We supply a large maker of radio-controlled cars, which reopens our prices every year.
Its 1/10 cars need a steering servo with a built-in servo saver, sold also as a spare.

1. Volume is 100,000 a year. Works cost may be 4.20 US dollars at most, with room for 3% off each year.
2. The car's receiver board closes the position loop. Two cores bring 4.8 to 6 V, reversible, at no more than 5.4 W. Three cores read a 5 kilohm potentiometer at 3.3 V. The lead must reach at least 160 mm from the case and end in a five-way JST PH plug.
3. At 6 V the output shaft must stall at 0.25 N m and turn at 680 degrees a second unloaded. Steering takes 0.12 N m, a quarter of the time.
4. The arm must hold 1 kg at its outermost link hole for a few seconds.
5. The car steers 45 degrees each way. Hard stops must lie outside that.
6. When a wheel hits a kerb, the arm must give way just above the load in item 4 and return to centre by itself. A harder blow must not strip the drive.
7. The car's four posts, on 42.8 x 7.8 mm, take open slots of 4.1 mm with 2.9 mm mouths. The steering axis lies 6.35 mm from their centre, toward the lead. The arm's underside is 17.8 mm above the post seats, with link holes 8, 11, 14, 17 and 20 mm from the axis. Our spare arms need a 25-tooth, 4.9 mm spline and an M2.5 screw.
8. The body may be 40 x 17 mm, lead exit apart, and 54 mm long over its mounts. There is 23 mm below the post seats and 23 mm above.
9. Mass: 25 g.
10. It runs in dust and on damp grass, and the lead gets tugged.
11. We are a plastics moulder with a small metal shop. Our finest gear hob is module 0.3, and we cannot ream or grind bores under 2 mm.

# The design

**What the loads are**

One kilogram at 20 mm is 9.81 × 0.02 = 0.196 N m. Stall is 0.25 N m, so the saver has to let go in the narrow band between them. The hardest pull on the shaft comes with the link in the 8 mm hole: 0.25 / 0.008 = 31 N.

**Getting the torque into 40 x 17 mm**

1. *Motor.* 5.4 W at 6 V allows 0.9 A. An N20 can motor, 12 x 10 x 15 mm, stalls there at 2.2 mN m and runs at 20,000 rpm unloaded. A motor with half the torque would need twice the ratio, and at the same speed would turn the output half as fast.

2. *Four spur meshes.* The teeth are 8:37, 11:43, 9:36 and 12:29, a ratio of just under 175. At 90% a mesh the stall torque is 2.2 × 174.8 × 0.656 = 252 mN m, and the speed is 20,000 / 175 = 114 rpm, or 686 degrees a second. Three meshes would need 5.6:1 each. Even with an 8-tooth pinion, the last wheel at module 0.4 would be 18 mm across, wider than the bay.

3. *Three axes, with gears stacked.* On separate axes in a line, the train is 28.5 mm from motor to output. The output wheel's radius, half the motor and two walls bring that to 41.5 mm, over the limit. So gears 1 and 3 share one pin, and gear 2 turns above the motor. Motor to output is then 14.95 mm, and the potentiometer fits beside the upright motor. A motor lying down would save height that nobody asks for and need a crown gear.

4. *A bridge over the motor pinion.* Gear 2's pin must stand where the motor shaft comes up. A moulded bridge spans the pinion and carries the pin, and gear 2 is a hollow drum that fits over the bridge.

**Teeth that survive a kerb**

5. *Steel.* At stall the last mesh carries 0.252 / 0.0058 = 43 N. Over 3.1 mm of face at module 0.4 that is 35 MPa before the tooth's shape multiplies it by about three, which is too much for acetal. All four driven gears are 42CrMo4.

6. *Each gear in one piece, by metal injection moulding.* The pinions stand directly against a wider wheel or hub, so a hob has no run-out. Hobbed wheels pressed onto pinions would mean more pieces and a press fit in each load path. At 100,000 a year the tools pay, and this serves the cost aim. Moulding also allows module 0.25 in the second mesh. The motor pinion is hobbed from brass, so the first mesh is module 0.3.

7. *Bores as moulded.* At 1.55 and 1.25 mm they are too small for us to finish. They run on bought hardened pins with 0.05 mm of play.

**Holding the output shaft**

8. *Two plain bearings.* The shaft runs in a brass bush in the roof and on a hollow moulded boss of the deck, about 7.9 mm apart. With the link in the 8 mm hole the boss takes 31 × 10 / 7.9 + 43 × 5.8 / 7.9 = 71 N, mostly across the case. Its foot therefore flares to 8.4 mm that way, but only 4.6 mm along the case, where it clears gear 1 by 0.26 mm. The bush sees about 60 N, or 6 MPa. A ball bearing would run more freely, but at that pressure the price aim decides for the bush.

9. *Potentiometer under the shaft.* Its spindle rises through the hollow boss, so it reads the output itself and gear backlash stays inside the loop. Driving it from a side gear would add backlash to the reading. A PA6 cross slide turns the spindle without lost motion and floats 0.15 mm each way, so tooth forces do not reach it.

10. *Stops.* A rib on the output gear meets two ribs of the top case, 90 degrees each way. The potentiometer turns 270 degrees, so the stops act first.

**A saver that holds 0.2 N m and still bends**

11. *Thin leaves, not one ring.* Two 5.2 mm lugs, one on the splined hub and one on the horn, stand in the gap of C-shaped springs. A blow turns one past the other. One round-wire ring of 6.6 mm radius, bent 6 degrees tighter than it sits, would need wire near 1.9 mm to hold 0.2 N m. At 20 degrees of give its strain would be about 1.4%, twice what hardened spring steel recovers from, and thinner wire bent tighter does little better. Three nested leaves 0.5 mm thick share the job. At one width the middle leaf would strain 0.25 × 2 × 0.567 / (3π × 4.47) = 0.67%. The leaves are wider at the back, which should bring that near 0.6%.

12. *Collar and ring.* An acetal collar surrounds the leaves, and a 1 mm wire ring squeezes it. They add a little centring force.

13. *A dog at 20 degrees* protects the leaves. Beyond it a blow drives the motor backwards, at 2.2 mN m × 174.8 / 0.656 = 0.59 N m. With the rotor's inertia I estimate 0.9 N m.

**Case and lead**

14. *Three shells of PA6-GF30.* The middle case carries the axles. Gears sit on top of its deck, and motor and potentiometer go in from below. A two-piece case would need a separate gear plate, so it saves no moulding. The top case carries the ears. Four 1.6 x 20 screws pass through the cover and middle case and reach 4 mm into the top case, where they form their own thread.

15. *Lead.* A TPE boot sits in a notch. Closing the cover squeezes its neck from 2.8 to 2.3 mm onto the cores. Three cores go to the potentiometer. Two go to a small board on the motor's tags, with a 100 nF capacitor against brush noise.

**Making**

- Injection moulded: three shells, hub and horn in PA6-GF30; collar in acetal; cross slide in PA6; boot in TPE. Walls have draft, and shut-off edges lean 3 degrees.
- Metal injection moulded and hardened: gears 1 to 3 and the output gear. The output gear is also tapped, and its journal and lower bore are ground.
- Turned: bush and motor pinion, both brass.
- Stamped, curled and hardened: three leaves. Bent from wire: the ring. Etched in panels: the FR4 motor board.
- Bought: motor, potentiometer, pins, screws, plug, contacts, capacitor and the lead's wire.

**Assembly**

1. Slide gear 1 under the bridge and press in both pins.
2. Snap in the potentiometer. Solder the capacitor to its board. Fit pinion and board to the motor, then press it into its pocket.
3. Add gear 2, the output gear with its slide, and gear 3, all greased.
4. Press the bush into the top case and fit the case.
5. Thread the lead through the boot, solder it, seat the boot, close the cover and drive the four screws.
6. Push on the hub, the nested leaves, and the collar with its ring. Add the horn and its M2.5 screw.
7. Load the plug. Test travel, current and saver breakaway.

For service, one screw frees the arm and saver, and four open the case.

**Check against the brief**

- Volume: tooling suits it. Cost: not costed; 4.20 dollars and the 3% off each year need a priced parts list before release. One-piece moulded gears and the plain bush serve it.
- Potentiometer, lead and plug: met; 5 kilohm, five-way PH, and about 180 mm of lead outside the case against 160. Supply: 6 × 0.9 = 5.4 W is the limit itself, so the motor's order has to make 0.9 A the maximum.
- Stall torque and speed: 0.252 N m and 686 degrees a second by calculation, with almost no margin. The speed leaves out the gears' drag: 1% of the motor's stall torque costs 7 degrees a second, so the motor needs a higher no-load speed. To be tested.
- Steering duty of 0.12 N m: about half of stall; motor heating to be tested.
- 1 kg at 20 mm: to be tested. The springs' estimated preload is 0.20 N m against 0.196. At 4.8 V, stall is also only 0.20 N m. The curl error below takes the preload to 0.17 N m, so the leaves need a curl tolerance, not in the model yet, and the motor more torque if 1 kg must hold at 4.8 V.
- Travel: met, 90 degrees each way.
- Saver: to be tested. I estimate breakaway at 0.24 N m, so a stalled servo at 6 V can just open it. Less friction, the springs keep about 0.16 N m to return the arm. Two degrees of error in the leaves' curl shift the preload by about 0.03 N m, so every saver is tested. The leaves' strain at the dog is close to their limit, so their life needs a test too.
- Harder blow: to be tested. I estimate 690 MPa at the tooth roots, notch effect included, against a yield of at least 900. With the link in the 8 mm hole, the moulded lower boss takes about 260 N in the same blow and is a weak spot, as is the horn's edge at the saver's dog, at about 60 MPa. Both have to be worked out with their notches and for damp nylon.
- Mounts, axis, arm height, link holes and spline: met; 4.1 mm slots with 2.9 mm mouths on 42.8 x 7.8 mm, axis at 6.35 mm, arm at 37.3 − 19.5 = 17.8 mm, holes at 8, 11, 14, 17 and 20 mm, 25 teeth on 4.9 mm, M2.5.
- Room: met. The body is 36.1 x 15.2 mm and 49 mm over the ears. It reaches 20.1 mm below the post seats, screw heads included, and 20.3 mm above.
- Mass: missed. I estimate 28 g, 26.6 g of pieces and 1.4 g for the lead's five cores of 0.2 m; steel gears and the saver's springs are the price of surviving kerbs. Question to the buyer, before any tool is ordered: may it weigh 28 g? If not, 3 g must come out of the gears and shells, and their strength in a kerb blow has to be worked out again. The model still has the gears and shells of the 28 g version, without that cut.
- Dust and damp: to be tested. Seams are stepped over most of their length and the lead has its boot, but the output has only its bush and must get a shaft seal. The saver's leaves are covered but not sealed, and are only blackened, so they need a rustproof coating.
- Lead tug: to be tested.
- Shop limits: met; the hob cuts module 0.3, and no bore under 2 mm is reamed or ground.
- Tight spot: wheel 3 passes the output shaft at 0.10 mm. An axle 0.05 mm out of place and gear 3's largest bore, 0.05 mm loose a side, use that up, so the shaft has to be necked there. I will measure it on the first mouldings.

design.py (build123d, millimetres) builds the pieces and their assembly, and ends with product, the parts list, where each made piece names the folder of its shop programs. Part 1 of 2:

FILE: design.py
"""Five-wire 25 g steering servo for 1/10 model cars, with a spring-ring servo saver.

The shells are drawn upright: X along the case away from the lead, Z along the output, Z = 0 on the cover's outer face.
Turning pieces have their origin on their axis."""
from math import acos, cos, degrees, pi, radians, sin, tan

from build123d import *


DRAFT, SHUT_OFF = 0.6, 3  # on walls, and on the edges of windows, where the mould's halves shut on each other
SLOPE, SHUT_SLOPE = tan(radians(DRAFT)), tan(radians(SHUT_OFF))
PLAY = 0.05  # a side, at spigots and in pockets
LEAD_IN, BORE_CHAMFER = 0.3, 0.1
EDGE_R, ROOT_R = 0.2, 0.35  # outside edges and inside corners of the mouldings

# Case
CASE_L, CASE_W, CASE_R = 35.8, 14.9, 0.6  # at the main seam; the draft widens it toward the cover
WALL = 1.0
COVER_T, SEAM_Z = 1.5, 16.7
FOOT_L, FOOT_W = (size + 2 * (SEAM_Z - COVER_T) * SLOPE for size in (CASE_L, CASE_W))
SCREW_X, SCREW_Y = 16.3, 5.8
SCREWS = [(i * SCREW_X, j * SCREW_Y) for i in (-1, 1) for j in (-1, 1)]
SCREW_D, SCREW_L, SCREW_HEAD_D, SCREW_HEAD_H = 1.6, 20, 2.6, 1.3
SCREW_SEAT_Z, SCREW_RECESS_R = 0.7, 1.5
TUNNEL_D, TUNNEL_BOSS_D, PILOT_D, PILOT_Z = 2.0, 3.3, 1.4, 24.5

# Top case
EAR_Z, EAR_T, EAR_SPAN = 19.5, 2.3, 49.0
EAR_HOLE_X, EAR_HOLE_Y, EAR_HOLE_D, EAR_MOUTH = 21.4, 3.9, 4.1, 2.9
EAR_MARKS, MARK_DEPTH = [(20.2, 0, 2.4), (23.5, -6.4, 1.4), (23.5, 6.4, 1.4)], 0.1  # ejector marks: (x, y, across)
SHOULDER_Z, LEDGE_Z, ROOF_Z = 25.5, 28.5, 28.8
LEDGE_X, STEP_X, STEP_Z = 9.5, 10.2, 27.6
ROOF_X, ROOF_FOOT_X, ROOF_W = (-13.7, 14.2), (-15.9, 16.6), 13.2
PANEL_X, PANEL_L, PANEL_W, PANEL_RIM, PANEL_H = 7.25, 8.4, 12.8, 0.6, 0.3
DIMPLE_X, DIMPLE_D, PIP_D = 6.0, 1.8, 0.6
BOSS_D, BOSS_Z = 12.6, 29.4
NECK_D, NECK_Z = 8.8, 30.3
CEILING_Z, SOCKET_Z, SOCKET_TOP_Z = 27.6, 26.8, 28.1

# Gear train: (module, pinion's teeth, wheel's teeth), from the motor to the output
MESH_1 = (0.3, 8, 37)
MESH_2, MESH_3, MESH_4 = (0.25, 11, 43), (0.3, 9, 36), (0.4, 12, 29)
SHIFT, PRESSURE = 0.35, 20  # pinions are shifted out and wheels in
BACKLASH = 0.04  # x module, off a pinion's teeth, whose tips have little to spare
WHEEL_THINNING = 0.04  # mm off a wheel's teeth: room for the scatter of the moulded centres
WHEEL_ADDENDUM = 0.9  # x module: the wheels' tips stay out of the small pinions' roots
OUTPUT_X = -6.35
CENTRE_X = OUTPUT_X + MESH_4[0] * (MESH_4[1] + MESH_4[2]) / 2
MOTOR_X = CENTRE_X + MESH_1[0] * (MESH_1[1] + MESH_1[2]) / 2
CENTRE_PIN_D, CENTRE_PIN_L, BRIDGE_PIN_D, BRIDGE_PIN_L = 1.5, 14, 1.2, 7
PIN_TOP_Z, PIN_PLAY, PIN_BOSS_D, PIN_LEAD_IN = 28.0, 0.05, 3.4, 0.2
HOLE_BAND, BORE_BAND, AXLE_ZONE = [-0.035, 0.035], [-0.04, 0.05], 0.1  # tolerances of the pins' holes, of the gears' bores and of each axle's place
CENTRE_PIN_Z, BRIDGE_PIN_Z = PIN_TOP_Z - CENTRE_PIN_L, PIN_TOP_Z - BRIDGE_PIN_L
PIN_GRIP, PIN_ROOM, SOCKET_PLAY = 0.01, 0.1, 0.01  # the grip only stands a pin up; with the top case on, it is shut in between two blind holes
SOCKET_FLOAT = 0.15  # each way along the line of the pins, in the centre pin's slotted socket
GRIND_STOCK = 0.05  # a side, on the output gear's journal and bore, which are ground after hardening
GEAR_FLOAT = 0.2  # end play of each column of gears; wheels that pass stay 0.2 apart at either end of it
PINION_Z, PINION_H, PINION_BORE, PINION_CHAMFER = 18.3, 1.3, 0.95, 0.15
GEAR1_Z, WHEEL1_H, GEAR1_H = 18.5, 0.8, 2.55
NEST_D, NEST_DEPTH = 3.0, 0.25  # under gear 1: it drops over the deck's thrust pad, in line with the pin's hole
GEAR2_Z, WHEEL2_H, GEAR2_H = 19.7, 1.0, 6.95
DRUM_D, DRUM_BORE, DRUM_H, DRUM_DEPTH, GEAR2_HUB_D, GEAR2_HUB_H = 7.0, 5.8, 3.3, 2.65, 3.7, 4.5
GEAR3_Z, WHEEL3_H, GEAR3_H = 21.1, 2.0, 5.6
WHEEL3_Z = GEAR3_Z + GEAR3_H - WHEEL3_H
OUTPUT_Z, OUTPUT_HUB_D, OUTPUT_HUB_H, WHEEL4_H = 19.7, 6.0, 1.4, 3.1
CORING_D, WHEEL3_CORING, WHEEL4_CORING = 8.2, 1.1, 2.0  # the thick wheels are cored out to a rim and a web
THRUST_R, THRUST_ANGLE = 3.3, 55
JOURNAL_D, SPLINE_Z, SPLINE_TOP_Z = 4.97, 30.5, 33.7
SPLINE_TEETH, SPLINE_D, SPLINE_ROOT_D, SPLINE_GRIP = 25, 4.9, 4.4, 0.01  # the 25-tooth spline of small servos
STOP_W, STOP_R, STOP_RIB_T, STOP_RIB_Y, STOP_RIB_Z = 1.6, 4.9, 1.8, 3.6, 24.9
TRAVEL, POSE = 90, 4
BUSH_D, BUSH_BORE, BUSH_H, BUSH_Z, BUSH_GRIP = 7.0, 5.0, 2.1, 27.4, 0.04  # knurled outside
THRUST_Z = BUSH_Z - GEAR_FLOAT + PLAY

# Middle case
DECK_UNDER_Z, DECK_Z = 15.9, 17.3
TRUNNION_D, TRUNNION_Z, TRUNNION_PLAY = 4.4, 21.4, 0.05  # carries the lower end of the output gear
FLARE_L, FLARE_W, FLARE_Z = 8.4, 4.6, 19.5  # the trunnion's foot: long across the case, the way that teeth and link push it, and narrow beside gear 1
LID_W, LID_T, LID_PLAY, PAD_D = 10.0, 0.8, 0.03, 2.8  # the deck steps up over the motor, and centres its boss
BRIDGE_D, BRIDGE_BORE, BRIDGE_UNDER_Z, BRIDGE_OPEN = 5.4, 3.7, 19.8, 0.8
BRIDGE_Z = GEAR2_Z + DRUM_DEPTH - PLAY
RIB_T, MOTOR_RIB_Z, POT_RIB_Z, POT_RIB_PITCH = 1.0, 9.3, 11.9, 6.0
BEAD_D, BEAD_PITCH, CRUSH, POCKET_PLAY = 0.8, 4.4, 0.05, 0.1  # crush beads stand on the pockets' walls and grip motor and potentiometer
HOOK_T, HOOK_W, HOOK_BARB, HOOK_NOSE, HOOK_WINDOW, HOOK_MARGIN = 0.8, 3.4, 0.35, 1.2, 1.0, 0.15  # HOOK_W at the root, HOOK_WINDOW at the barb
LIP_T, LIP_H, LIP_L = 0.8, 0.8, 26.0
CHANNEL_W, CHANNEL_DEPTH = 2.6, 0.5  # in the cover, under the board's solder joints

# Motor (N20 can), potentiometer and board
MOTOR_D, MOTOR_FLATS, MOTOR_L, MOTOR_SHAFT_D = 12.0, 10.0, 15.0, 1.0
MOTOR_BOSS_D, MOTOR_BOSS_H, MOTOR_TAIL_D, MOTOR_TAG_Y, MOTOR_TAG_L = 4.0, 0.7, 3.0, 3.8, 1.3
ARMATURE_D, ARMATURE_L, ARMATURE_Z, COMMUTATOR_D, KNURL = 7.2, 7.5, 5.0, 2.0, 0.17
MOTOR_Z = 2.5
MOTOR_FACE_Z = MOTOR_Z + MOTOR_L
LID_Z = MOTOR_FACE_Z + LID_T
POT_W, POT_H, POT_BOSS_D, POT_BOSS_H = 9.5, 5.5, 3.4, 0.6
POT_SHAFT_D, POT_FLATS, POT_SHAFT_L = 2.0, 1.2, 7.4
DRIVE_W, DRIVE_L, DRIVE_H, DRIVE_R = 2.5, 3.5, 2.0, 0.5
DRIVE_GRIP, DRIVE_FLOAT = 0.02, 0.15  # a side: tight across the shaft's flats and its own ends, free along them
VESTIGE, RELIEF_W = 0.5, 1.6  # the most that the drive's gate stands proud, and the width of its relief in the output gear
DRIVE_Z = TRUNNION_Z + 2 * PLAY
CATCH_Z = DECK_UNDER_Z - POT_H - HOOK_MARGIN
POT_TAG_X, POT_TAG_PITCH, POT_TAG_L = -2.5, 2.5, 2.0
BOARD_X, BOARD_W, BOARD_T, BOARD_R = (-11.0, 2.6), 11.0, 0.8, 1.0  # from the motor's axis
BOARD_TAG_D, BOARD_WIRE_D, BOARD_WIRE_X = 1.1, 0.6, -9.0
CAPACITOR_L, CAPACITOR_W, CAPACITOR_X = 1.6, 0.8, -7.0  # size 0603, on top of the board, beside the can

# Saver and horn
SAVER_D, HUB_Z, FLANGE_T, COLLAR_TOP_Z, HORN_T = 13.4, 30.6, 2.2, 37.3, 2.2
LUG_W, LUG_SPLIT_Z = 5.2, 35.3
LUG_ANGLE, BARREL_D, BARREL_Z, POST_D, POST_Z, POST_PLAY = 30, 7.3, 34.5, 4.4, 38.3, 0.12
DOG_ANGLE, DOG_H, SAVER_TRAVEL, END_PLAY = 30, 2.2, 20, 0.1
COLLAR_BORE, COLLAR_PLAY, JAW_TRAVEL = 10.6, 0.2, 11
SPREAD = 0.4  # the lead-ins that open leaves and collar as they are pushed on
COLLAR_Z, COLLAR_H = HUB_Z + FLANGE_T + PLAY, COLLAR_TOP_Z - HUB_Z - FLANGE_T - COLLAR_PLAY
RING_WIRE, RING_R, RING_Z, RING_GAP = 1.0, 6.6, 33.7, 58
LEAF_T, LEAF_GAP, LEAF_CORNER = 0.5, 0.02, 0.6  # three C springs nest inside the collar and are as high as it
LEAF_R = [BARREL_D / 2 + PLAY + LEAF_T / 2 + k * (LEAF_T + LEAF_GAP) for k in range(3)]
BELLY_H, BELLY_ANGLES = 1.4, (25, 100)  # each is wider at its back, where it bends most: in full and in part, degrees to each side
WELL_R, WELL_ANGLE = 5.9, BELLY_ANGLES[1] + SAVER_TRAVEL / 2  # the bellies' room in the hub's flange and in the horn
HORN_WELL_R, WELL_RUN_OUT = 4.15, 3.0  # the horn's well begins further out: the screw's recess leaves room over the two outer leaves only
RING_FREE, LEAF_FREE = 6, [7.5, 12.5, 15.5]  # degrees that each spring is bent further than it sits
RECESS_Z = POST_Z - END_PLAY + PLAY
ARM_L, ARM_TIP_R, ARM_ROOT_W, RECESS_D = 20.4, 2.4, 8.0, 6.8
LINK_HOLES = [(8, 1.5), (11, 1.6), (14, 1.5), (17, 1.5), (20, 1.2)]  # (from the axis, across)
LINK_RIM_D, LINK_RIM_H = 2.9, 0.15
ARM_MARK_X, ARM_MARK_Y, ARM_MARK_D = 15.8, 1.7, 1.4  # ejector marks under the arm
HORN_SCREW_D, HORN_SCREW_L, HORN_SCREW_HEAD_D, HORN_SCREW_HEAD_H = 2.5, 8, 5.7, 1.5  # JIS B 1111 truss head
TAP_DRILL, TAP_HOLE_DEPTH, TAP_DEPTH = 2.05, 6.5, 4.8

# Boot, lead and plug
BOOT_Z, BOOT_FLANGE, BOOT_FLANGE_T = 3.8, (6.2, 3.8), 1.1
BOOT_ROOT, BOOT_TIP, BOOT_NOSE_L = (5.7, 3.3), (5.5, 2.7), 3.9
BOOT_NECK, BOOT_SLOT, BOOT_GROOVE = (5.6, 2.8), (4.3, 1.0), 0.85  # the groove grips the wall
NOTCH_W, NOTCH_H = 5.5, 2.3  # NOTCH_W at its foot; notch and cover squeeze the neck onto the lead by a fifth
NOTCH_Z = BOOT_Z + NOTCH_H / 2
CORE_D = 0.85
CORES = ["#8a4a32", "#f2b01e", "#f4f4f4", "#d8232a", "#141414"]  # brown, yellow, white, red, black
PLUG_L, PLUG_W, PLUG_H, PLUG_PITCH = 6.85, 11.8, 4.5, 2.0  # JST PH, five ways
CONTACT_L, CONTACT_W, CONTACT_H = 5.7, 1.5, 2.1

UP = (Align.CENTER, Align.CENTER, Align.MIN)


def level(z, down=False):
    """The sketch plane at height z, looking up or down."""
    return Plane((0, 0, z), x_dir=(1, 0, 0), z_dir=(0, 0, -1 if down else 1))


def peg(d, z0, z1, mode=Mode.ADD, x=0, y=0, draft=DRAFT):
    """A round boss or hole, d across at z0, that narrows toward z1 by its draft."""
    high = abs(z1 - z0)
    with Locations(Pos(x, y) * level(z0, z1 < z0).location):
        if draft:
            Cone(d / 2, d / 2 - high * tan(radians(draft)), high, align=UP, mode=mode)
        else:
            Cylinder(d / 2, high, align=UP, mode=mode)


def mouth(d, z, down=False, x=0, y=0, size=LEAD_IN):
    """The lead-in of a hole of d that starts at z and goes up or down."""
    peg(d + 2 * size, z, z + (-1.5 if down else 1.5) * size, Mode.SUBTRACT, x, y, 45)


def rib(length, width, z0, z1, mode=Mode.ADD, x=0, y=0, draft=DRAFT):
    """A rectangular rib or pocket, length x width at z0, that narrows toward z1 by its draft."""
    with BuildSketch(level(z0, z1 < z0).move(Pos(x, y))) as outline:
        Rectangle(length, width)
    extrude(outline.sketch, amount=abs(z1 - z0), taper=draft, mode=mode)


def bead(x, y, z0, z1):
    """A crush bead that hangs from z0 to z1 and ends in a lead-in."""
    peg(BEAD_D, z0, z1 + BEAD_D, x=x, y=y, draft=0)
    peg(BEAD_D, z1 + BEAD_D, z1 + PLAY, x=x, y=y, draft=20)


def polar(r, angle):
    return r * cos(radians(angle)), r * sin(radians(angle))


def sector(r, half, z, down=False):
    """A sector about -X, half degrees to each side."""
    with BuildSketch(level(z, down)) as fan:
        with BuildLine():
            Polyline(polar(r, 180 - half), (0, 0), polar(r, 180 + half))
            CenterArc((0, 0), r, 180 - half, 2 * half)
        make_face()
    return fan.sketch


def involute(module, count, shift, z, addendum=1.0, backlash=BACKLASH):
    """The outline of a spur gear at height z, with round roots and one tooth on +X."""
    pitch = module * count / 2
    base, tip, root = pitch * cos(radians(PRESSURE)), pitch + module * (addendum + shift), pitch - module * (1.25 - shift)
    foot = root + 0.22 * module

    def half(r):
        lean, pressure = acos(min(base / r, 1)), radians(PRESSURE)
        return degrees((pi / 2 + 2 * shift * tan(pressure) - backlash) / count + tan(pressure) - pressure - tan(lean) + lean)

    flank, step = [foot, (foot + tip) / 2, tip], 360 / count
    with BuildSketch(level(z)) as outline:
        with BuildLine():
            for turn in (k * step for k in range(count)):
                ThreePointArc(*(polar(r, turn - half(r)) for r in flank))
                ThreePointArc(*(polar(tip, turn + side * half(tip)) for side in (-1, 0, 1)))
                ThreePointArc(*(polar(r, turn + half(r)) for r in flank[::-1]))
                ThreePointArc(polar(foot, turn + half(foot)), polar(root, turn + step / 2), polar(foot, turn + step - half(foot)))
        make_face()
    return outline.sketch


def pinion(mesh, z):
    return involute(mesh[0], mesh[1], SHIFT, z)


def wheel(mesh, z):
    return involute(mesh[0], mesh[2], -SHIFT, z, WHEEL_ADDENDUM, WHEEL_THINNING / mesh[0])


def serration(z, grow=0.0):
    """The outline of the output spline at height z."""
    step = 360 / SPLINE_TEETH
    tooth = [(SPLINE_ROOT_D, -0.4), (SPLINE_D, -0.12), (SPLINE_D, 0.12), (SPLINE_ROOT_D, 0.4)]
    with BuildSketch(level(z)) as outline:
        Polygon(*(polar(d / 2 + grow, (k + share) * step) for k in range(SPLINE_TEETH) for d, share in tooth), align=None)
    return outline.sketch


def room(length, width, z, corner_d=TUNNEL_BOSS_D, blend=0.6):
    """A shell's inside at height z, less the four screw bosses."""
    with BuildSketch(level(z)) as outline:
        Rectangle(length, width)
        with Locations(*SCREWS):
            Circle(corner_d / 2, mode=Mode.SUBTRACT)
        fillet(vertices(), blend)
    return outline.sketch


def side_profile(drop=0.0):
    """What lies above the shoulders and ledges, seen from the side."""
    end, top = CASE_L / 2, ROOF_Z + 2
    line = [(-end, SHOULDER_Z), (-LEDGE_X, LEDGE_Z), (LEDGE_X - drop / 2, LEDGE_Z), (STEP_X - drop / 2, STEP_Z), (end, SHOULDER_Z)]
    with BuildSketch(Plane.XZ) as outline:
        Polygon(*((x, z - drop) for x, z in line), (end, top), (-end, top), align=None)
    return outline.sketch


def roof_sections(inset=0.0):
    """Foot and top of the raised roof."""
    rise, sections = (ROOF_Z - inset - SHOULDER_Z) / (ROOF_Z - SHOULDER_Z), []
    for z, share in ((SHOULDER_Z - 1 - inset, (-1 - inset) / (ROOF_Z - SHOULDER_Z)), (ROOF_Z - inset, rise)):
        x0, x1 = (foot + (top - foot) * share for foot, top in zip(ROOF_FOOT_X, ROOF_X))
        with BuildSketch(level(z)) as outline:
            with Locations(((x0 + x1) / 2, 0)):
                Rectangle(x1 - x0 - 2 * inset, ROOF_W - 2 * inset + 2 * (ROOF_Z - z) * SLOPE)
        sections.append(outline.sketch)
    return sections


def top_room():
    """The gear room: it follows the shoulders and the roof at one wall's distance."""
    with BuildPart() as roof:
        loft(roof_sections(ROOF_Z - CEILING_Z), ruled=True)
        fillet(roof.edges().group_by(Axis.Z)[-1], ROOT_R)
    with BuildPart() as shoulders:
        extrude(side_profile(1.1 * WALL), amount=CASE_W, both=True)
        add(roof.part, mode=Mode.SUBTRACT)
    with BuildPart() as hollow:
        extrude(room(CASE_L - 2 * WALL, CASE_W - 2 * WALL, SEAM_Z), amount=CEILING_Z - SEAM_Z, taper=DRAFT)
        add(shoulders.part, mode=Mode.SUBTRACT)
    return hollow.part


def raised_roof():
    with BuildPart() as roof:
        loft(roof_sections(), ruled=True)
        fillet([e for e in roof.edges() if e.center().Z > SHOULDER_Z], EDGE_R)
    return roof.part


def ears():
    """Both mounting ears as one plate, with four open holes."""
    with BuildPart() as plate:
        with BuildSketch(level(EAR_Z)):
            RectangleRounded(EAR_SPAN, CASE_W, CASE_R)
            for end in (-1, 1):
                with Locations(*((end * EAR_HOLE_X, side * EAR_HOLE_Y) for side in (-1, 1))):
                    Circle(EAR_HOLE_D / 2, mode=Mode.SUBTRACT)
                    with Locations((end * EAR_HOLE_D / 2, 0)):
                        Rectangle(EAR_HOLE_D, EAR_MOUTH, mode=Mode.SUBTRACT)
            fillet([v for v in vertices() if abs(v.X) > EAR_HOLE_X and abs(abs(abs(v.Y) - EAR_HOLE_Y) - EAR_MOUTH / 2) < 0.01], ROOT_R)
        extrude(amount=EAR_T, taper=DRAFT)

        # Blends at the roots, above and below
        with BuildSketch(Plane.XZ):
            with Locations((0, EAR_Z + EAR_T / 2)):
                Rectangle(CASE_L + 2 * ROOT_R - 0.1, EAR_T + 2 * ROOT_R)
                with GridLocations(CASE_L + 2 * ROOT_R - 0.1, EAR_T + 2 * ROOT_R, 2, 2):
                    Circle(ROOT_R, mode=Mode.SUBTRACT)
        extrude(amount=CASE_W / 2 - CASE_R, both=True)
    return plate.part


def make_top_case():
    with BuildPart() as case:
        for down, high in ((False, LEDGE_Z + 1 - EAR_Z), (True, EAR_Z - SEAM_Z)):
            with BuildSketch(level(EAR_Z, down)):
                RectangleRounded(CASE_L, CASE_W, CASE_R)
            extrude(amount=high, taper=DRAFT)
        extrude(side_profile(), amount=CASE_W, both=True, mode=Mode.SUBTRACT)
        fillet([e for e in case.edges() if e.bounding_box().min.Z > SHOULDER_Z - 0.1], EDGE_R)
        add(raised_roof())
        add(ears())
        for end in (-1, 1):
            for x, y, d in EAR_MARKS:
                peg(d, EAR_Z, EAR_Z + MARK_DEPTH, Mode.SUBTRACT, end * x, y, draft=10)

        # Framed label panel with its dimple, and the output boss
        rib(PANEL_L, PANEL_W, ROOF_Z, ROOF_Z + PANEL_H, x=PANEL_X, draft=5)
        rib(PANEL_L - 2 * PANEL_RIM, PANEL_W - 2 * PANEL_RIM, ROOF_Z + PANEL_H, ROOF_Z + 0.1, Mode.SUBTRACT, PANEL_X, draft=5)
        peg(DIMPLE_D, ROOF_Z + 0.1, ROOF_Z - 0.15, Mode.SUBTRACT, DIMPLE_X, draft=70)
        peg(PIP_D, ROOF_Z - 0.15, ROOF_Z + 0.05, x=DIMPLE_X, draft=10)
        peg(BOSS_D, ROOF_Z, BOSS_Z, x=OUTPUT_X, draft=3)
        fillet(case.edges().filter_by(GeomType.CIRCLE).group_by(Axis.Z)[-1], 0.3)
        peg(NECK_D, BOSS_Z, NECK_Z, x=OUTPUT_X, draft=3)

        # Gear room, travel stops, bush seat and screw pilots
        add(top_room(), mode=Mode.SUBTRACT)
        for side in (-1, 1):
            reach = CASE_W / 2 - WALL / 2 - STOP_RIB_Y
            rib(STOP_RIB_T, reach, CEILING_Z + 0.1, STOP_RIB_Z, x=OUTPUT_X + (STOP_W + STOP_RIB_T) / 2, y=side * (STOP_RIB_Y + reach / 2))
        peg(BUSH_D - BUSH_GRIP, CEILING_Z, BUSH_Z + BUSH_H, Mode.SUBTRACT, OUTPUT_X, draft=0)
        mouth(BUSH_D, CEILING_Z, x=OUTPUT_X)
        peg(BUSH_BORE + 0.4, BUSH_Z + BUSH_H, NECK_Z, Mode.SUBTRACT, OUTPUT_X, draft=2)
        for x, y in SCREWS:
            peg(PILOT_D, SEAM_Z, PILOT_Z, Mode.SUBTRACT, x, y)
            mouth(PILOT_D, SEAM_Z, x=x, y=y)

        # A round socket for the bridge pin, and a slot for the centre pin, whose meshes' separating forces nearly cancel
        for x in (CENTRE_X, MOTOR_X):
            peg(PIN_BOSS_D, CEILING_Z, SOCKET_Z, x=x, draft=5)
        peg(BRIDGE_PIN_D + SOCKET_PLAY, SOCKET_Z, SOCKET_TOP_Z, Mode.SUBTRACT, MOTOR_X, draft=0)
        mouth(BRIDGE_PIN_D, SOCKET_Z, x=MOTOR_X, size=PIN_LEAD_IN)
        for room_across, deep, lean in ((SOCKET_PLAY, SOCKET_TOP_Z - SOCKET_Z, 0), (2 * PIN_LEAD_IN, 1.5 * PIN_LEAD_IN, 45)):
            with BuildSketch(level(SOCKET_Z).move(Pos(CENTRE_X, 0))):
                SlotCenterToCenter(2 * SOCKET_FLOAT, CENTRE_PIN_D + room_across)
            extrude(amount=deep, taper=lean, mode=Mode.SUBTRACT)
    return case.part


def middle_room():
    with BuildPart() as hollow:
        extrude(room(FOOT_L - 2 * WALL, FOOT_W - 2 * WALL, COVER_T), amount=DECK_UNDER_Z - COVER_T, taper=DRAFT)
        fillet(hollow.edges().group_by(Axis.Z)[-1], ROOT_R)
    return hollow.part


def hook_blade(side, outline):
    """An outline of (outward from the hook's inner face, z), as wide as a hook: its flanks lean as shut-offs."""
    with BuildPart(mode=Mode.PRIVATE) as blade:
        with BuildSketch(Plane.XZ):
            Polygon(*((OUTPUT_X + side * (POT_W / 2 + PLAY + x), z) for x, z in outline[::-side]), align=None)
        extrude(amount=HOOK_W, both=True)
        rib(2 * POT_W, HOOK_W + 2 * (DECK_Z - DECK_UNDER_Z) * SHUT_SLOPE, DECK_Z, CATCH_Z - 2 * HOOK_NOSE, Mode.INTERSECT, OUTPUT_X, draft=SHUT_OFF)
    return blade.part


def snap_hook(side):
    tip = CATCH_Z - HOOK_NOSE
    return hook_blade(side, [(-HOOK_BARB, DECK_UNDER_Z), (HOOK_T + 0.1, DECK_UNDER_Z), (HOOK_T, tip), (0.25, tip), (-HOOK_BARB, CATCH_Z - 0.15)])


def hook_window(side):
    """The window in the deck over a hook's barb, down to the barb."""
    high = DECK_Z - CATCH_Z
    return hook_blade(side, [(-HOOK_WINDOW - high * SHUT_SLOPE, DECK_Z), (high * SLOPE, DECK_Z), (0, CATCH_Z), (-HOOK_WINDOW, CATCH_Z)])


def motor_pocket():
    """The motor's way through the deck, from wall to wall and up to the lid; above the seam it is open at both ends."""
    with BuildPart(mode=Mode.PRIVATE) as pocket:
        rib(MOTOR_FLATS + 2 * (POCKET_PLAY + WALL * SLOPE), CASE_W - 2 * WALL, DECK_UNDER_Z - WALL, SEAM_Z, x=MOTOR_X)
        extrude(pocket.faces().sort_by(Axis.Z)[-1], amount=MOTOR_FACE_Z - SEAM_Z, taper=SHUT_OFF)
    return pocket.part


def make_middle_case():
    with BuildPart() as case:
        with BuildSketch(level(COVER_T)):
            RectangleRounded(FOOT_L, FOOT_W, CASE_R + 0.1)
        extrude(amount=SEAM_Z - COVER_T, taper=DRAFT)

        # The gear deck stands above the seam and is the top case's spigot
        extrude(room(CASE_L - 2 * (WALL + PLAY), CASE_W - 2 * (WALL + PLAY), SEAM_Z, TUNNEL_BOSS_D + 2 * PLAY), amount=DECK_Z - SEAM_Z)
        chamfer(case.edges().group_by(Axis.Z)[-1], EDGE_R)
        add(middle_room(), mode=Mode.SUBTRACT)
        for x, y in SCREWS:
            peg(TUNNEL_D, COVER_T, SEAM_Z, Mode.SUBTRACT, x, y)
        rib(3 * WALL, NOTCH_W, COVER_T, NOTCH_Z, Mode.SUBTRACT, -FOOT_L / 2 + WALL / 2, draft=SHUT_OFF)

        # Motor pocket under a raised lid: the boss centres the motor, and six crush beads grip its can
        rib(MOTOR_FLATS + 2 * RIB_T, LID_W, DECK_Z, LID_Z, x=MOTOR_X)
        peg(PIN_BOSS_D, DECK_Z, LID_Z, x=CENTRE_X)
        peg(PIN_BOSS_D - 2 * POCKET_PLAY, DECK_UNDER_Z, CENTRE_PIN_Z - PIN_ROOM - 0.8, x=CENTRE_X)
        add(motor_pocket(), mode=Mode.SUBTRACT)
        for side in (-1, 1):
            rib(RIB_T, CASE_W - WALL, DECK_UNDER_Z, MOTOR_RIB_Z, x=MOTOR_X + side * ((MOTOR_FLATS + RIB_T) / 2 + POCKET_PLAY))
            bead(MOTOR_X, side * ((MOTOR_D + BEAD_D) / 2 - CRUSH), SEAM_Z, MOTOR_RIB_Z)
            for y in (-BEAD_PITCH / 2, BEAD_PITCH / 2):
                bead(MOTOR_X + side * ((MOTOR_FLATS + BEAD_D) / 2 - CRUSH), y, MOTOR_FACE_Z, MOTOR_RIB_Z)
        peg(MOTOR_BOSS_D + LID_PLAY, MOTOR_FACE_Z, LID_Z, Mode.SUBTRACT, MOTOR_X, draft=0)
        mouth(MOTOR_BOSS_D, MOTOR_FACE_Z, x=MOTOR_X, size=0.15)

        # The bridge holds gear 2's pin over the motor's pinion; it is open toward gear 1
        with BuildSketch(level(LID_Z).move(Pos(MOTOR_X, 0))):
            Circle(BRIDGE_D / 2)
            split(bisect_by=Plane.YZ.offset(-BRIDGE_OPEN))
        extrude(amount=BRIDGE_Z - LID_Z, taper=DRAFT)
        peg(BRIDGE_BORE - 0.4, BRIDGE_UNDER_Z, BRIDGE_Z, x=MOTOR_X)
        peg(BRIDGE_BORE, LID_Z, BRIDGE_UNDER_Z, Mode.SUBTRACT, MOTOR_X, draft=SHUT_OFF)
        peg(BRIDGE_PIN_D - PIN_GRIP, BRIDGE_Z, BRIDGE_PIN_Z - PIN_ROOM, Mode.SUBTRACT, MOTOR_X, draft=0)
        mouth(BRIDGE_PIN_D, BRIDGE_Z, True, MOTOR_X, size=0.15)

        # The centre pin's hole, in the thrust pad that gear 1 drops over
        pad = GEAR1_Z + NEST_DEPTH - PLAY
        peg(PAD_D, LID_Z, pad, x=CENTRE_X, draft=10)
        peg(CENTRE_PIN_D - PIN_GRIP, pad, CENTRE_PIN_Z - PIN_ROOM, Mode.SUBTRACT, CENTRE_X, draft=0)
        mouth(CENTRE_PIN_D, pad, True, CENTRE_X, size=PIN_LEAD_IN)

        # The trunnion's flared foot, blended into the deck
        across = Pos(OUTPUT_X, 0) * Rot(0, 0, 90)
        with BuildSketch(across * level(DECK_Z)):
            Ellipse(FLARE_L / 2, FLARE_W / 2)
        with BuildSketch(across * level(FLARE_Z)):
            Circle(TRUNNION_D / 2 - PLAY)
        loft(ruled=True)
        fillet([e for e in case.edges(Select.LAST) if e.is_closed and abs(e.center().Z - DECK_Z) < 0.01], ROOT_R)

        # Trunnion of the output gear, and the potentiometer's seat under it; crush beads on four ribs grip its flats
        peg(TRUNNION_D, DECK_Z, TRUNNION_Z - PIN_LEAD_IN, x=OUTPUT_X, draft=0)
        peg(TRUNNION_D, TRUNNION_Z - PIN_LEAD_IN, TRUNNION_Z, x=OUTPUT_X, draft=45)
        peg(POT_SHAFT_D + 0.45, DECK_UNDER_Z, TRUNNION_Z, Mode.SUBTRACT, OUTPUT_X)
        peg(POT_BOSS_D + 0.2, DECK_UNDER_Z, DECK_UNDER_Z + POT_BOSS_H + 0.1, Mode.SUBTRACT, OUTPUT_X, draft=5)
        reach = (CASE_W - WALL - POT_W) / 2
        for side in (-1, 1):
            for x in (OUTPUT_X - POT_RIB_PITCH / 2, OUTPUT_X + POT_RIB_PITCH / 2):
                rib(RIB_T, reach, DECK_UNDER_Z, POT_RIB_Z, x=x, y=side * ((POT_W + reach) / 2 + POCKET_PLAY))
                bead(x, side * ((POT_W + BEAD_D) / 2 - CRUSH), DECK_UNDER_Z, POT_RIB_Z)

        # Two snap hooks hold it, each under a window in the deck
        for side in (-1, 1):
            add(snap_hook(side))
            add(hook_window(side), mode=Mode.SUBTRACT)
    return case.part


def make_bottom_cover():
    with BuildPart() as cover:
        with BuildSketch(level(COVER_T, True)):
            RectangleRounded(FOOT_L, FOOT_W, CASE_R + 0.1)
        extrude(amount=COVER_T, taper=2)
        fillet(cover.edges().group_by(Axis.Z)[0], EDGE_R)

        # Open corner recesses for the screw heads, and the dimple with its gate pip
        with BuildSketch(level(0)):
            with GridLocations(2 * (SCREW_X + SCREW_RECESS_R), 2 * (SCREW_Y + SCREW_RECESS_R), 2, 2):
                RectangleRounded(4 * SCREW_RECESS_R, 4 * SCREW_RECESS_R, SCREW_RECESS_R)
        extrude(amount=SCREW_SEAT_Z, mode=Mode.SUBTRACT)
        for x, y in SCREWS:
            peg(SCREW_D + 0.2, COVER_T, 0, Mode.SUBTRACT, x, y)
        peg(2.8, 0, 0.3, Mode.SUBTRACT, draft=55)
        peg(1.0, 0.3, 0, draft=3)

        # Locating lips, the tongue under the boot and the channels under the board's solder joints
        for side in (-1, 1):
            rib(LIP_L, LIP_T, COVER_T, COVER_T + LIP_H, y=side * (FOOT_W / 2 - WALL - PLAY - LIP_T / 2), draft=6)
        rib(LIP_T, NOTCH_W, COVER_T, COVER_T + LIP_H, x=FOOT_L / 2 - WALL - PLAY - LIP_T / 2, draft=6)
        rib(WALL - 0.1, NOTCH_W - 2 * PLAY, COVER_T, NOTCH_Z - NOTCH_H, x=-FOOT_L / 2 + WALL / 2, draft=SHUT_OFF)
        for side in (-1, 1):
            rib(CHANNEL_W - BOARD_WIRE_X, CHANNEL_W, COVER_T, COVER_T - CHANNEL_DEPTH, Mode.SUBTRACT, MOTOR_X + BOARD_WIRE_X / 2, side * MOTOR_TAG_Y, 10)
    return cover.part


def pin_bore(d, z0, z1):
    """The bore of a gear that runs on a pin of d, with a lead-in at both ends."""
    peg(d + PIN_PLAY, z0, z1, Mode.SUBTRACT, draft=0)
    mouth(d + PIN_PLAY, z0, size=BORE_CHAMFER)
    mouth(d + PIN_PLAY, z1, True, size=BORE_CHAMFER)


def coring(hub_d, z0, z1):
    """The ring between a wheel's hub and its rim, from its face at z0 to its web at z1."""
    with BuildPart(mode=Mode.PRIVATE) as ring:
        peg(CORING_D, z0, z1, draft=2)
        peg(hub_d + 2 * abs(z1 - z0) * SLOPE, z1, z0, Mode.SUBTRACT)
        fillet([e for e in ring.edges().filter_by(GeomType.CIRCLE) if abs(e.center().Z - z1) < 0.01], EDGE_R)
    return ring.part


def make_motor_pinion():
    tip = MESH_1[0] * (MESH_1[1] + 2 + 2 * SHIFT)
    with BuildPart() as gear:
        peg(tip + 2 * PINION_H - 2 * PINION_CHAMFER, 0, PINION_H, draft=45)
        extrude(pinion(MESH_1, 0), amount=PINION_H, mode=Mode.INTERSECT)
        peg(PINION_BORE, 0, PINION_H, Mode.SUBTRACT, draft=0)
        mouth(PINION_BORE, 0, size=BORE_CHAMFER)
    return gear.part


def make_first_gear():  # wheel and pinion in one
    with BuildPart() as gear:
        extrude(wheel(MESH_1, 0), amount=WHEEL1_H)
        extrude(pinion(MESH_2, WHEEL1_H), amount=GEAR1_H - WHEEL1_H)
        peg(NEST_D, 0, NEST_DEPTH, Mode.SUBTRACT, draft=10)
        pin_bore(CENTRE_PIN_D, NEST_DEPTH, GEAR1_H)
    return gear.part


def make_second_gear():  # wheel and pinion in one, joined by a drum that stands over the bridge
    with BuildPart() as gear:
        extrude(wheel(MESH_2, 0), amount=WHEEL2_H)
        peg(DRUM_D, WHEEL2_H, DRUM_H, draft=1)
        peg(GEAR2_HUB_D, DRUM_H, GEAR2_HUB_H, draft=1)
        extrude(pinion(MESH_3, GEAR2_HUB_H), amount=GEAR2_H - GEAR2_HUB_H)
        peg(DRUM_BORE, 0, DRUM_DEPTH, Mode.SUBTRACT, draft=1)
        pin_bore(BRIDGE_PIN_D, DRUM_DEPTH, GEAR2_H)
    return gear.part


def make_third_gear():  # pinion and wheel in one
    with BuildPart() as gear:
        extrude(pinion(MESH_4, 0), amount=GEAR3_H - WHEEL3_H)
        extrude(wheel(MESH_3, GEAR3_H - WHEEL3_H), amount=WHEEL3_H)
        add(coring(PIN_BOSS_D, GEAR3_H, GEAR3_H - WHEEL3_CORING), mode=Mode.SUBTRACT)
        pin_bore(CENTRE_PIN_D, 0, GEAR3_H)
    return gear.part


def make_output_gear():
    face, neck, top, seat = OUTPUT_HUB_H + WHEEL4_H, SPLINE_Z - OUTPUT_Z, SPLINE_TOP_Z - OUTPUT_Z, TRUNNION_Z + PLAY - OUTPUT_Z
    with BuildPart() as gear:
        extrude(wheel(MESH_4, OUTPUT_HUB_H), amount=WHEEL4_H)
        add(coring(OUTPUT_HUB_D, OUTPUT_HUB_H, OUTPUT_HUB_H + WHEEL4_CORING), mode=Mode.SUBTRACT)
        peg(OUTPUT_HUB_D, OUTPUT_HUB_H, 0)
        shoulder = THRUST_Z - OUTPUT_Z
        peg(JOURNAL_D + 2 * GRIND_STOCK, face, shoulder, draft=0)
        peg(JOURNAL_D, shoulder, neck, draft=0)
        loft([serration(neck), serration(top, -(top - neck) * 2 * SLOPE)], ruled=True)

        # The stop rib, and the shoulder under the bush, which is cut away where the third wheel passes
        loft([sector(THRUST_R, THRUST_ANGLE + 1, face), sector(THRUST_R - PLAY, THRUST_ANGLE, shoulder)], ruled=True)
        rib(STOP_R, STOP_W, face, shoulder, x=-STOP_R / 2)

        # Bore for the trunnion, pocket for the potentiometer's drive with a relief for its gate either way round, thread for the horn screw
        peg(TRUNNION_D + TRUNNION_PLAY, 0, seat, Mode.SUBTRACT, draft=0)
        mouth(TRUNNION_D + TRUNNION_PLAY, 0)
        with BuildSketch(level(seat)):
            RectangleRounded(DRIVE_W + 2 * DRIVE_FLOAT, DRIVE_L - 2 * DRIVE_GRIP, DRIVE_R)
            RectangleRounded(DRIVE_W + 2 * (DRIVE_FLOAT + VESTIGE), RELIEF_W, DRIVE_R)
        extrude(amount=DRIVE_Z + DRIVE_H - OUTPUT_Z - seat, mode=Mode.SUBTRACT)
        peg(HORN_SCREW_D, top, top - TAP_DEPTH, Mode.SUBTRACT, draft=0)
        peg(TAP_DRILL, top, top - TAP_HOLE_DEPTH, Mode.SUBTRACT, draft=0)
        peg(TAP_DRILL, top - TAP_HOLE_DEPTH, top - TAP_HOLE_DEPTH - 0.6, Mode.SUBTRACT, draft=59)
    return gear.part


def make_potentiometer_drive():
    """A nylon cross slide: it turns the shaft without play and passes it no side load, sliding along Y on the shaft and along X in the gear."""
    with BuildPart() as drive:
        with BuildSketch():
            RectangleRounded(DRIVE_W, DRIVE_L, DRIVE_R)
        extrude(amount=DRIVE_H)
        chamfer(drive.edges().group_by(Axis.Z)[-1], LEAD_IN)
        rib(POT_FLATS - 2 * DRIVE_GRIP, POT_SHAFT_D + 2 * DRIVE_FLOAT, 0, DRIVE_H, Mode.SUBTRACT, draft=0)
        chamfer(drive.faces().sort_by(Axis.Z)[0].inner_wires()[0].edges(), PIN_LEAD_IN)
    return drive.part


def make_output_bush():
    with BuildPart() as bush:
        with BuildSketch():
            Circle(BUSH_D / 2)
            Circle(BUSH_BORE / 2, mode=Mode.SUBTRACT)
        extrude(amount=BUSH_H)
        chamfer(bush.edges().filter_by(GeomType.CIRCLE).group_by(Axis.Z)[-1].sort_by(SortBy.RADIUS)[-1], LEAD_IN)
        mouth(BUSH_BORE, 0, size=BORE_CHAMFER)
    return bush.part


def lug(z0, z1, lead_in):
    """A lug of the saver, under the arm: a wedge for the leaves' ends, then parallel for the collar's. It ends at z1 in a lead-in."""
    x = LUG_W / 2 / tan(radians(LUG_ANGLE))
    with BuildPart(mode=Mode.PRIVATE) as block:
        with BuildSketch(level(z0, z1 < z0)):
            Polygon((0, 0), (x, -LUG_W / 2), (SAVER_D, -LUG_W / 2), (SAVER_D, LUG_W / 2), (x, LUG_W / 2), align=None)
        extrude(amount=abs(z1 - z0))
        chamfer(block.edges().group_by(Axis.Z)[0 if z1 < z0 else -1], lead_in)
        peg(SAVER_D - 2 * PLAY, z0, z1, Mode.INTERSECT, draft=0)
    return block.part


def dog(z0, z1):
    """The stop at the back of the hub's barrel; its top leads the leaves on."""
    with BuildPart(mode=Mode.PRIVATE) as stop:
        peg(BARREL_D - 2 * PLAY, z0, z1)
        chamfer(stop.edges().group_by(Axis.Z)[-1], SPREAD)
        extrude(sector(BARREL_D, DOG_ANGLE, z0), amount=z1 - z0, mode=Mode.INTERSECT)
    return stop.part


def make_saver_hub():
    depth, shoulder, well = SPLINE_TOP_Z - HUB_Z, BARREL_Z - HUB_Z, FLANGE_T - BELLY_H
    with BuildPart() as hub:
        peg(SAVER_D, FLANGE_T, 0)
        fillet(hub.edges().group_by(Axis.Z)[0], EDGE_R)
        add(lug(FLANGE_T, LUG_SPLIT_Z - HUB_Z, SPREAD))

        # Well and barrel for the leaves, post that the horn turns on, the dog that limits it, and the splined socket
        extrude(sector(WELL_R, WELL_ANGLE, well), amount=BELLY_H, mode=Mode.SUBTRACT)
        peg(BARREL_D + 4 * PLAY, LUG_SPLIT_Z - HUB_Z, shoulder, Mode.SUBTRACT)
        peg(BARREL_D, well, shoulder - SPREAD, draft=0)
        peg(BARREL_D, shoulder - SPREAD, shoulder, draft=45)
        peg(POST_D, shoulder, POST_Z - HUB_Z)
        chamfer(hub.edges().group_by(Axis.Z)[-1], 0.2)
        add(dog(shoulder - SPREAD, shoulder + DOG_H))
        loft([serration(0, -SPLINE_GRIP), serration(depth, -SPLINE_GRIP - depth * 2 * SLOPE)], ruled=True, mode=Mode.SUBTRACT)
        mouth(SPLINE_ROOT_D, 0, size=0.45)
        peg(HORN_SCREW_D + 0.25, depth, POST_Z - HUB_Z, Mode.SUBTRACT)

        # The flange is cored from below where it has no well
        cored = 180 - WELL_ANGLE - 15
        with BuildSketch(Plane.XZ.rotated((0, 0, -cored))):
            with Locations((4.5, 0)):
                Trapezoid(1.6, 0.8, 80, align=(Align.CENTER, Align.MIN))
        revolve(axis=Axis.Z, revolution_arc=2 * cored, mode=Mode.SUBTRACT)
    return hub.part


def make_saver_collar():
    shelf = RING_Z + RING_WIRE / 2 - COLLAR_Z
    with BuildPart() as collar:
        peg(SAVER_D, shelf, COLLAR_H)
        fillet(collar.edges().group_by(Axis.Z)[-1], EDGE_R)
        peg(SAVER_D, shelf, 0)

        # The ring lies in a rebate that is closed at both ends
        with BuildSketch():
            add(sector(SAVER_D, 180 - RING_GAP / 2 + 1, 0))
            Circle(RING_R - RING_WIRE / 2, mode=Mode.SUBTRACT)
        extrude(amount=shelf, mode=Mode.SUBTRACT)
        peg(COLLAR_BORE, 0, COLLAR_H, Mode.SUBTRACT)
        mouth(COLLAR_BORE, 0)

        # The gap that grips both lugs, with a lead-in at its foot
        with BuildSketch(Plane.YZ):
            edge = [(LUG_W / 2 + LEAD_IN, 0), *((LUG_W / 2 + abs(z - shelf) * SLOPE, z) for z in (LEAD_IN, shelf, COLLAR_H))]
            Polygon(*edge, *((-y, z) for y, z in edge[::-1]), align=None)
        extrude(amount=SAVER_D, mode=Mode.SUBTRACT)
    return collar.part


def tangent_plane(r, angle):
    """The upright plane that touches a circle of r at that angle; its X runs anticlockwise."""
    return Plane(polar(r, angle), x_dir=polar(1, angle + 90), z_dir=polar(1, angle))


def leaf(r, both_edges=False):
    """A C spring of strip, r to its middle, with its gap toward +X; a belly hangs below z = 0, or stands on both edges."""
    full, part = BELLY_ANGLES
    ramp = r * sin(radians(part - full) / 2)
    with BuildPart() as spring:
        for half, z, high in ((180 - LUG_ANGLE, 0, COLLAR_H), (part, -BELLY_H, BELLY_H)):
            with BuildSketch(Plane.XZ.rotated((0, 0, 180 - half))):
                with Locations((r, z + high / 2)):
                    Rectangle(LEAF_T, high)
            revolve(axis=Axis.Z, revolution_arc=2 * half)

        # The belly's two ramps run out where the leaf bends little
        for side in (-1, 1):
            with BuildSketch(tangent_plane(r, 180 + side * (full + part) / 2)):
                Polygon(*[(-side * ramp, -BELLY_H), (2 * side * ramp, -BELLY_H), (2 * side * ramp, 0), (side * ramp, 0)][::side], align=None)
            extrude(amount=3 * LEAF_T, both=True, mode=Mode.SUBTRACT)
        if both_edges:
            mirror(about=level(COLLAR_H / 2))

        # The cut corners ride up the hub's lug and spread the leaf
        for side in (-1, 1):
            with BuildSketch(tangent_plane(r, side * LUG_ANGLE)):
                Polygon(*[(0, 0), (side * LEAF_CORNER, 0), (0, LEAF_CORNER)][::side], align=None)
            extrude(amount=3 * LEAF_T, both=True, mode=Mode.SUBTRACT)
    return spring.part


def make_inner_leaf():
    return leaf(LEAF_R[0])


def make_middle_leaf():
    return leaf(LEAF_R[1], both_edges=True)


def make_outer_leaf():
    return leaf(LEAF_R[2], both_edges=True)


def make_spring_ring():
    with BuildPart() as ring:
        with BuildSketch(Plane.XZ.rotated((0, 0, RING_GAP / 2))):
            with Locations((RING_R, 0)):
                Circle(RING_WIRE / 2)
        revolve(axis=Axis.Z, revolution_arc=360 - RING_GAP)
    return ring.part


def horn_well():
    """The room in the horn for the upper bellies of the two outer leaves; it runs out toward the arm, so that the wall has no step."""
    with BuildPart(mode=Mode.PRIVATE) as well:
        with BuildSketch(Plane.XZ.rotated((0, 0, 180 - WELL_ANGLE))):
            with Locations((HORN_WELL_R, 0)):
                Trapezoid(WELL_R - HORN_WELL_R, BELLY_H, 90 - DRAFT, align=Align.MIN)
        revolve(axis=Axis.Z, revolution_arc=2 * WELL_ANGLE)
        with BuildSketch(Plane.XZ):
            Polygon((-WELL_RUN_OUT, BELLY_H), (WELL_RUN_OUT, 0), (WELL_RUN_OUT, BELLY_H), align=None)
        extrude(amount=SAVER_D, both=True, mode=Mode.SUBTRACT)
    return well.part

def make_horn():
    root = (SAVER_D**2 - ARM_ROOT_W**2) ** 0.5 / 2
    foot = BARREL_Z + PLAY - COLLAR_TOP_Z
    with BuildPart() as horn:
        with BuildSketch():
            with BuildLine():
                ThreePointArc((root, ARM_ROOT_W / 2), (-SAVER_D / 2, 0), (root, -ARM_ROOT_W / 2))
                x, y = polar(ARM_TIP_R, degrees(acos((ARM_ROOT_W / 2 - ARM_TIP_R) / (ARM_L - root))))
                Line((root, -ARM_ROOT_W / 2), (ARM_L + x, -y))
                ThreePointArc((ARM_L + x, -y), (ARM_L + ARM_TIP_R, 0), (ARM_L + x, y))
                Line((ARM_L + x, y), (root, ARM_ROOT_W / 2))
            make_face()
        extrude(amount=HORN_T, taper=DRAFT)
        fillet(horn.edges().group_by(Axis.Z)[-1], EDGE_R)
        for z0, z1 in ((HORN_T, HORN_T + LINK_RIM_H), (0, -LINK_RIM_H)):
            peg(LINK_RIM_D, z0, z1, x=LINK_HOLES[1][0], draft=45)
        for x, d in LINK_HOLES:
            peg(d, -LINK_RIM_H, HORN_T + LINK_RIM_H, Mode.SUBTRACT, x)
        for side in (-1, 1):
            peg(ARM_MARK_D, 0, MARK_DEPTH, Mode.SUBTRACT, ARM_MARK_X, side * ARM_MARK_Y, 10)
        add(lug(0, LUG_SPLIT_Z + PLAY - COLLAR_TOP_Z, LEAD_IN))

        # Sleeve on the hub's post, with lead-ins and a gap for the dog
        peg(BARREL_D, 0, foot, draft=0)
        chamfer(horn.edges().group_by(Axis.Z)[0], LEAD_IN)
        peg(POST_D + POST_PLAY, foot, HORN_T, Mode.SUBTRACT)
        mouth(POST_D + POST_PLAY, foot, size=PIN_LEAD_IN)
        extrude(sector(SAVER_D / 2, DOG_ANGLE + SAVER_TRAVEL, foot), amount=DOG_H + END_PLAY, mode=Mode.SUBTRACT)
        peg(RECESS_D, HORN_T, RECESS_Z - COLLAR_TOP_Z, Mode.SUBTRACT, draft=2)
        add(horn_well(), mode=Mode.SUBTRACT)
    return horn.part


def make_cable_boot():
    """Along X; the origin lies on the case's outer wall."""
    with BuildPart() as boot:
        for x in (-BOOT_FLANGE_T, BOOT_GROOVE):
            with BuildSketch(Plane.YZ.offset(x)):
                RectangleRounded(*BOOT_FLANGE, 0.5)
            extrude(amount=BOOT_FLANGE_T)
        with BuildSketch(Plane.YZ):
            Rectangle(*BOOT_NECK)
        extrude(amount=BOOT_GROOVE)
        for x, size in ((-BOOT_FLANGE_T, BOOT_ROOT), (-BOOT_FLANGE_T - BOOT_NOSE_L, BOOT_TIP)):
            with BuildSketch(Plane.YZ.offset(x)):
                RectangleRounded(*size, 0.5)
        loft(ruled=True)
        fillet(boot.edges().group_by(Axis.X)[0], ROOT_R)
        fillet(boot.faces().filter_by(Plane.YZ).group_by(Axis.X)[1][0].outer_wire().edges(), EDGE_R)
        with BuildSketch(Plane.YZ):
            RectangleRounded(*BOOT_SLOT, 0.3)
        extrude(amount=2 * BOOT_NOSE_L, both=True, mode=Mode.SUBTRACT)
    return boot.part


# Bought parts


def cross_screw(d, length, head_d, head_h, rim, point):
    """A screw with a domed head and a cross recess; the head bears on z = 0."""
    with BuildPart() as screw:
        with BuildSketch(Plane.XZ):
            with BuildLine():
                Polyline((0, head_h), (0, -length), (d / 2 - point, -length), (d / 2, 2 * point - length), (d / 2, 0), (head_d / 2, 0), (head_d / 2, rim))
                TangentArc((0, head_h), (head_d / 2, rim), tangent=(1, 0))
            make_face()
        revolve(axis=Axis.Z)
        for plane in (Plane.XZ, Plane.YZ):
            with BuildSketch(plane):
                Polygon((-0.3 * head_d, head_h), (-0.1 * head_d, 0.2 * head_h), (0.1 * head_d, 0.2 * head_h), (0.3 * head_d, head_h), align=None)
            extrude(amount=0.12 * d, both=True, mode=Mode.SUBTRACT)
        peg(0.28 * head_d, head_h, 0.2 * head_h, Mode.SUBTRACT, draft=15)
    return screw.part


def make_case_screw():
    return cross_screw(SCREW_D, SCREW_L, SCREW_HEAD_D, SCREW_HEAD_H, 0.5, 0.4)


def make_horn_screw():
    return cross_screw(HORN_SCREW_D, HORN_SCREW_L, HORN_SCREW_HEAD_D, HORN_SCREW_HEAD_H, 0.4, 0.2)


def dowel(d, length):
    with BuildPart() as pin:
        Cylinder(d / 2, length, align=UP)
        chamfer(pin.edges().filter_by(GeomType.CIRCLE), d / 10)
    return pin.part


def make_centre_pin():
    return dowel(CENTRE_PIN_D, CENTRE_PIN_L)


def make_bridge_pin():
    return dowel(BRIDGE_PIN_D, BRIDGE_PIN_L)


def make_motor():
    with BuildPart() as can:
        with BuildSketch():
            Circle(MOTOR_D / 2)
            Rectangle(MOTOR_FLATS, MOTOR_D, mode=Mode.INTERSECT)
        extrude(amount=MOTOR_L)
        fillet(can.edges().group_by(Axis.Z)[-1], 0.5)
        peg(MOTOR_BOSS_D, MOTOR_L, MOTOR_L + MOTOR_BOSS_H, draft=0)
        peg(MOTOR_TAIL_D, 0, -BOARD_T, draft=0)
        for side in (-1, 1):
            rib(0.9, 0.3, 0, -MOTOR_TAG_L, y=side * MOTOR_TAG_Y, draft=0)
        peg(ARMATURE_D + 0.4, 1, MOTOR_L - 0.6, Mode.SUBTRACT, draft=0)
        peg(MOTOR_SHAFT_D + 0.04, 0, MOTOR_L + MOTOR_BOSS_H, Mode.SUBTRACT, draft=0)
    return can.part


def make_motor_rotor():
    with BuildPart() as rotor:
        peg(MOTOR_SHAFT_D, PLAY, PINION_Z + PINION_H - MOTOR_Z, draft=0)
        chamfer(rotor.edges().group_by(Axis.Z)[-1], 0.1)
        with BuildSketch(level(PINION_Z - MOTOR_Z)):  # the knurl that the pinion is pressed onto
            with PolarLocations(MOTOR_SHAFT_D / 2, 10):
                Rectangle(KNURL, KNURL, rotation=45)
        extrude(amount=PINION_H, mode=Mode.SUBTRACT)
        peg(COMMUTATOR_D, 1 + PLAY, MOTOR_L - 0.6 - PLAY, draft=0)
        with BuildSketch(level(ARMATURE_Z)):
            Circle(ARMATURE_D / 2)
            with PolarLocations(ARMATURE_D / 2, 3):
                Rectangle(ARMATURE_D / 2, 0.8, mode=Mode.SUBTRACT)
        extrude(amount=ARMATURE_L)
    return rotor.part


def make_motor_board():
    with BuildPart() as board:
        with BuildSketch():
            with Locations((sum(BOARD_X) / 2, 0)):
                RectangleRounded(BOARD_X[1] - BOARD_X[0], BOARD_W, BOARD_R)
            Circle(MOTOR_TAIL_D / 2 + 0.1, mode=Mode.SUBTRACT)
            for side in (-1, 1):
                with Locations((0, side * MOTOR_TAG_Y)):
                    Circle(BOARD_TAG_D / 2, mode=Mode.SUBTRACT)
                with Locations((BOARD_WIRE_X, side * MOTOR_TAG_Y)):
                    Circle(BOARD_WIRE_D / 2, mode=Mode.SUBTRACT)
        extrude(amount=BOARD_T)
    return board.part


def make_motor_capacitor():
    with BuildPart() as capacitor:
        Box(CAPACITOR_W, CAPACITOR_L, CAPACITOR_W, align=UP)
    return capacitor.part


def make_potentiometer():
    with BuildPart() as pot:
        with BuildSketch(level(-POT_H)):
            RectangleRounded(POT_W, POT_W, 0.8)
        extrude(amount=POT_H)
        chamfer(pot.edges().group_by(Axis.Z)[-1], LEAD_IN)
        peg(POT_BOSS_D, 0, POT_BOSS_H, draft=0)
        for k in (-1, 0, 1):
            rib(0.3, 1.0, -POT_H, -POT_H - POT_TAG_L, x=POT_TAG_X, y=k * POT_TAG_PITCH, draft=0)
        peg(POT_SHAFT_D + 0.04, POT_BOSS_H, 1 - POT_H, Mode.SUBTRACT, draft=0)
    return pot.part


def make_potentiometer_shaft():
    with BuildPart() as shaft:
        peg(POT_SHAFT_D, 1.05 - POT_H, POT_SHAFT_L, draft=0)
        with Locations(*((side * (POT_FLATS + POT_SHAFT_D) / 2, 0, TRUNNION_Z - DECK_UNDER_Z - 0.3) for side in (-1, 1))):
            Box(POT_SHAFT_D, POT_SHAFT_D, POT_SHAFT_L, align=UP, mode=Mode.SUBTRACT)
        chamfer(shaft.edges().group_by(Axis.Z)[-1], 0.2)
    return shaft.part


def make_plug():
    """The wires enter at x = 0; it lies on z = 0, its key upward."""
    with BuildPart() as plug:
        with Locations((PLUG_L / 2, 0, 0)):
            Box(PLUG_L, PLUG_W - 1.2, PLUG_H - 0.8, align=UP)
        chamfer(plug.edges().group_by(Axis.X)[-1], LEAD_IN)
        with Locations((0.5, 0, 0)):
            Box(1, PLUG_W, PLUG_H, align=UP)
        with Locations(*((PLUG_L / 2, side * 1.5 * PLUG_PITCH, 0) for side in (-1, 1))):
            Box(PLUG_L - 1, 0.9, PLUG_H, align=UP)
        with Locations(*((0, (k - 2) * PLUG_PITCH, 0.8) for k in range(len(CORES)))):
            Box(2 * (PLUG_L - 0.8), CONTACT_W, CONTACT_H, align=UP, mode=Mode.SUBTRACT)
            with Locations((PLUG_L, 0, CONTACT_H / 2)):
                Box(2, 0.8, 0.8, mode=Mode.SUBTRACT)
            with Locations((PLUG_L - 2.6, 0, 0)):
                Box(1.6, 0.9, 2, mode=Mode.SUBTRACT)
    return plug.part


def make_plug_contact():
    with BuildPart() as contact:
        with Locations((CONTACT_L / 2, 0, 0)):
            Box(CONTACT_L, CONTACT_W, CONTACT_H, align=UP)
        with Locations((CONTACT_L, 0, CONTACT_H / 2)):
            Box(CONTACT_L, CONTACT_W - 0.4, CONTACT_H - 0.4, mode=Mode.SUBTRACT)
    return contact.part


def meshed(mesh, wheel_turn, toward):
    """The turn of a pinion that meshes with a wheel turned by wheel_turn; toward: 0 if the pinion lies on its +X side, else 180."""
    return (180 - toward + 180 / mesh[1] - (wheel_turn - toward) * mesh[2] / mesh[1]) % 360


if __name__ == "__main__":
    AXIS_H = FOOT_W / 2
    LYING = Location((0, 0, AXIS_H), (-90, 0, 0))

    def place(x=0, y=0, z=0, turn=0):
        return LYING * Location((x, y, z), (0, 0, turn))

    def point(x, y, z):
        return [x, z, AXIS_H - y]

    def way(x, y, z):
        return [x, z, -y]

    turn_3 = meshed(MESH_4, POSE, 0)
    turn_2 = meshed(MESH_3, turn_3, 0)
    turn_1 = meshed(MESH_2, turn_2, 180)
    turn_motor = meshed(MESH_1, turn_1, 0)
    BOOT_X = -FOOT_L / 2 + (BOOT_Z - COVER_T) * SLOPE
    PLUG_AT = (-52, 30)
    CONTACT_X = PLUG_L - 0.8 - CONTACT_L
    case_screw, contact = make_case_screw(), make_plug_contact()
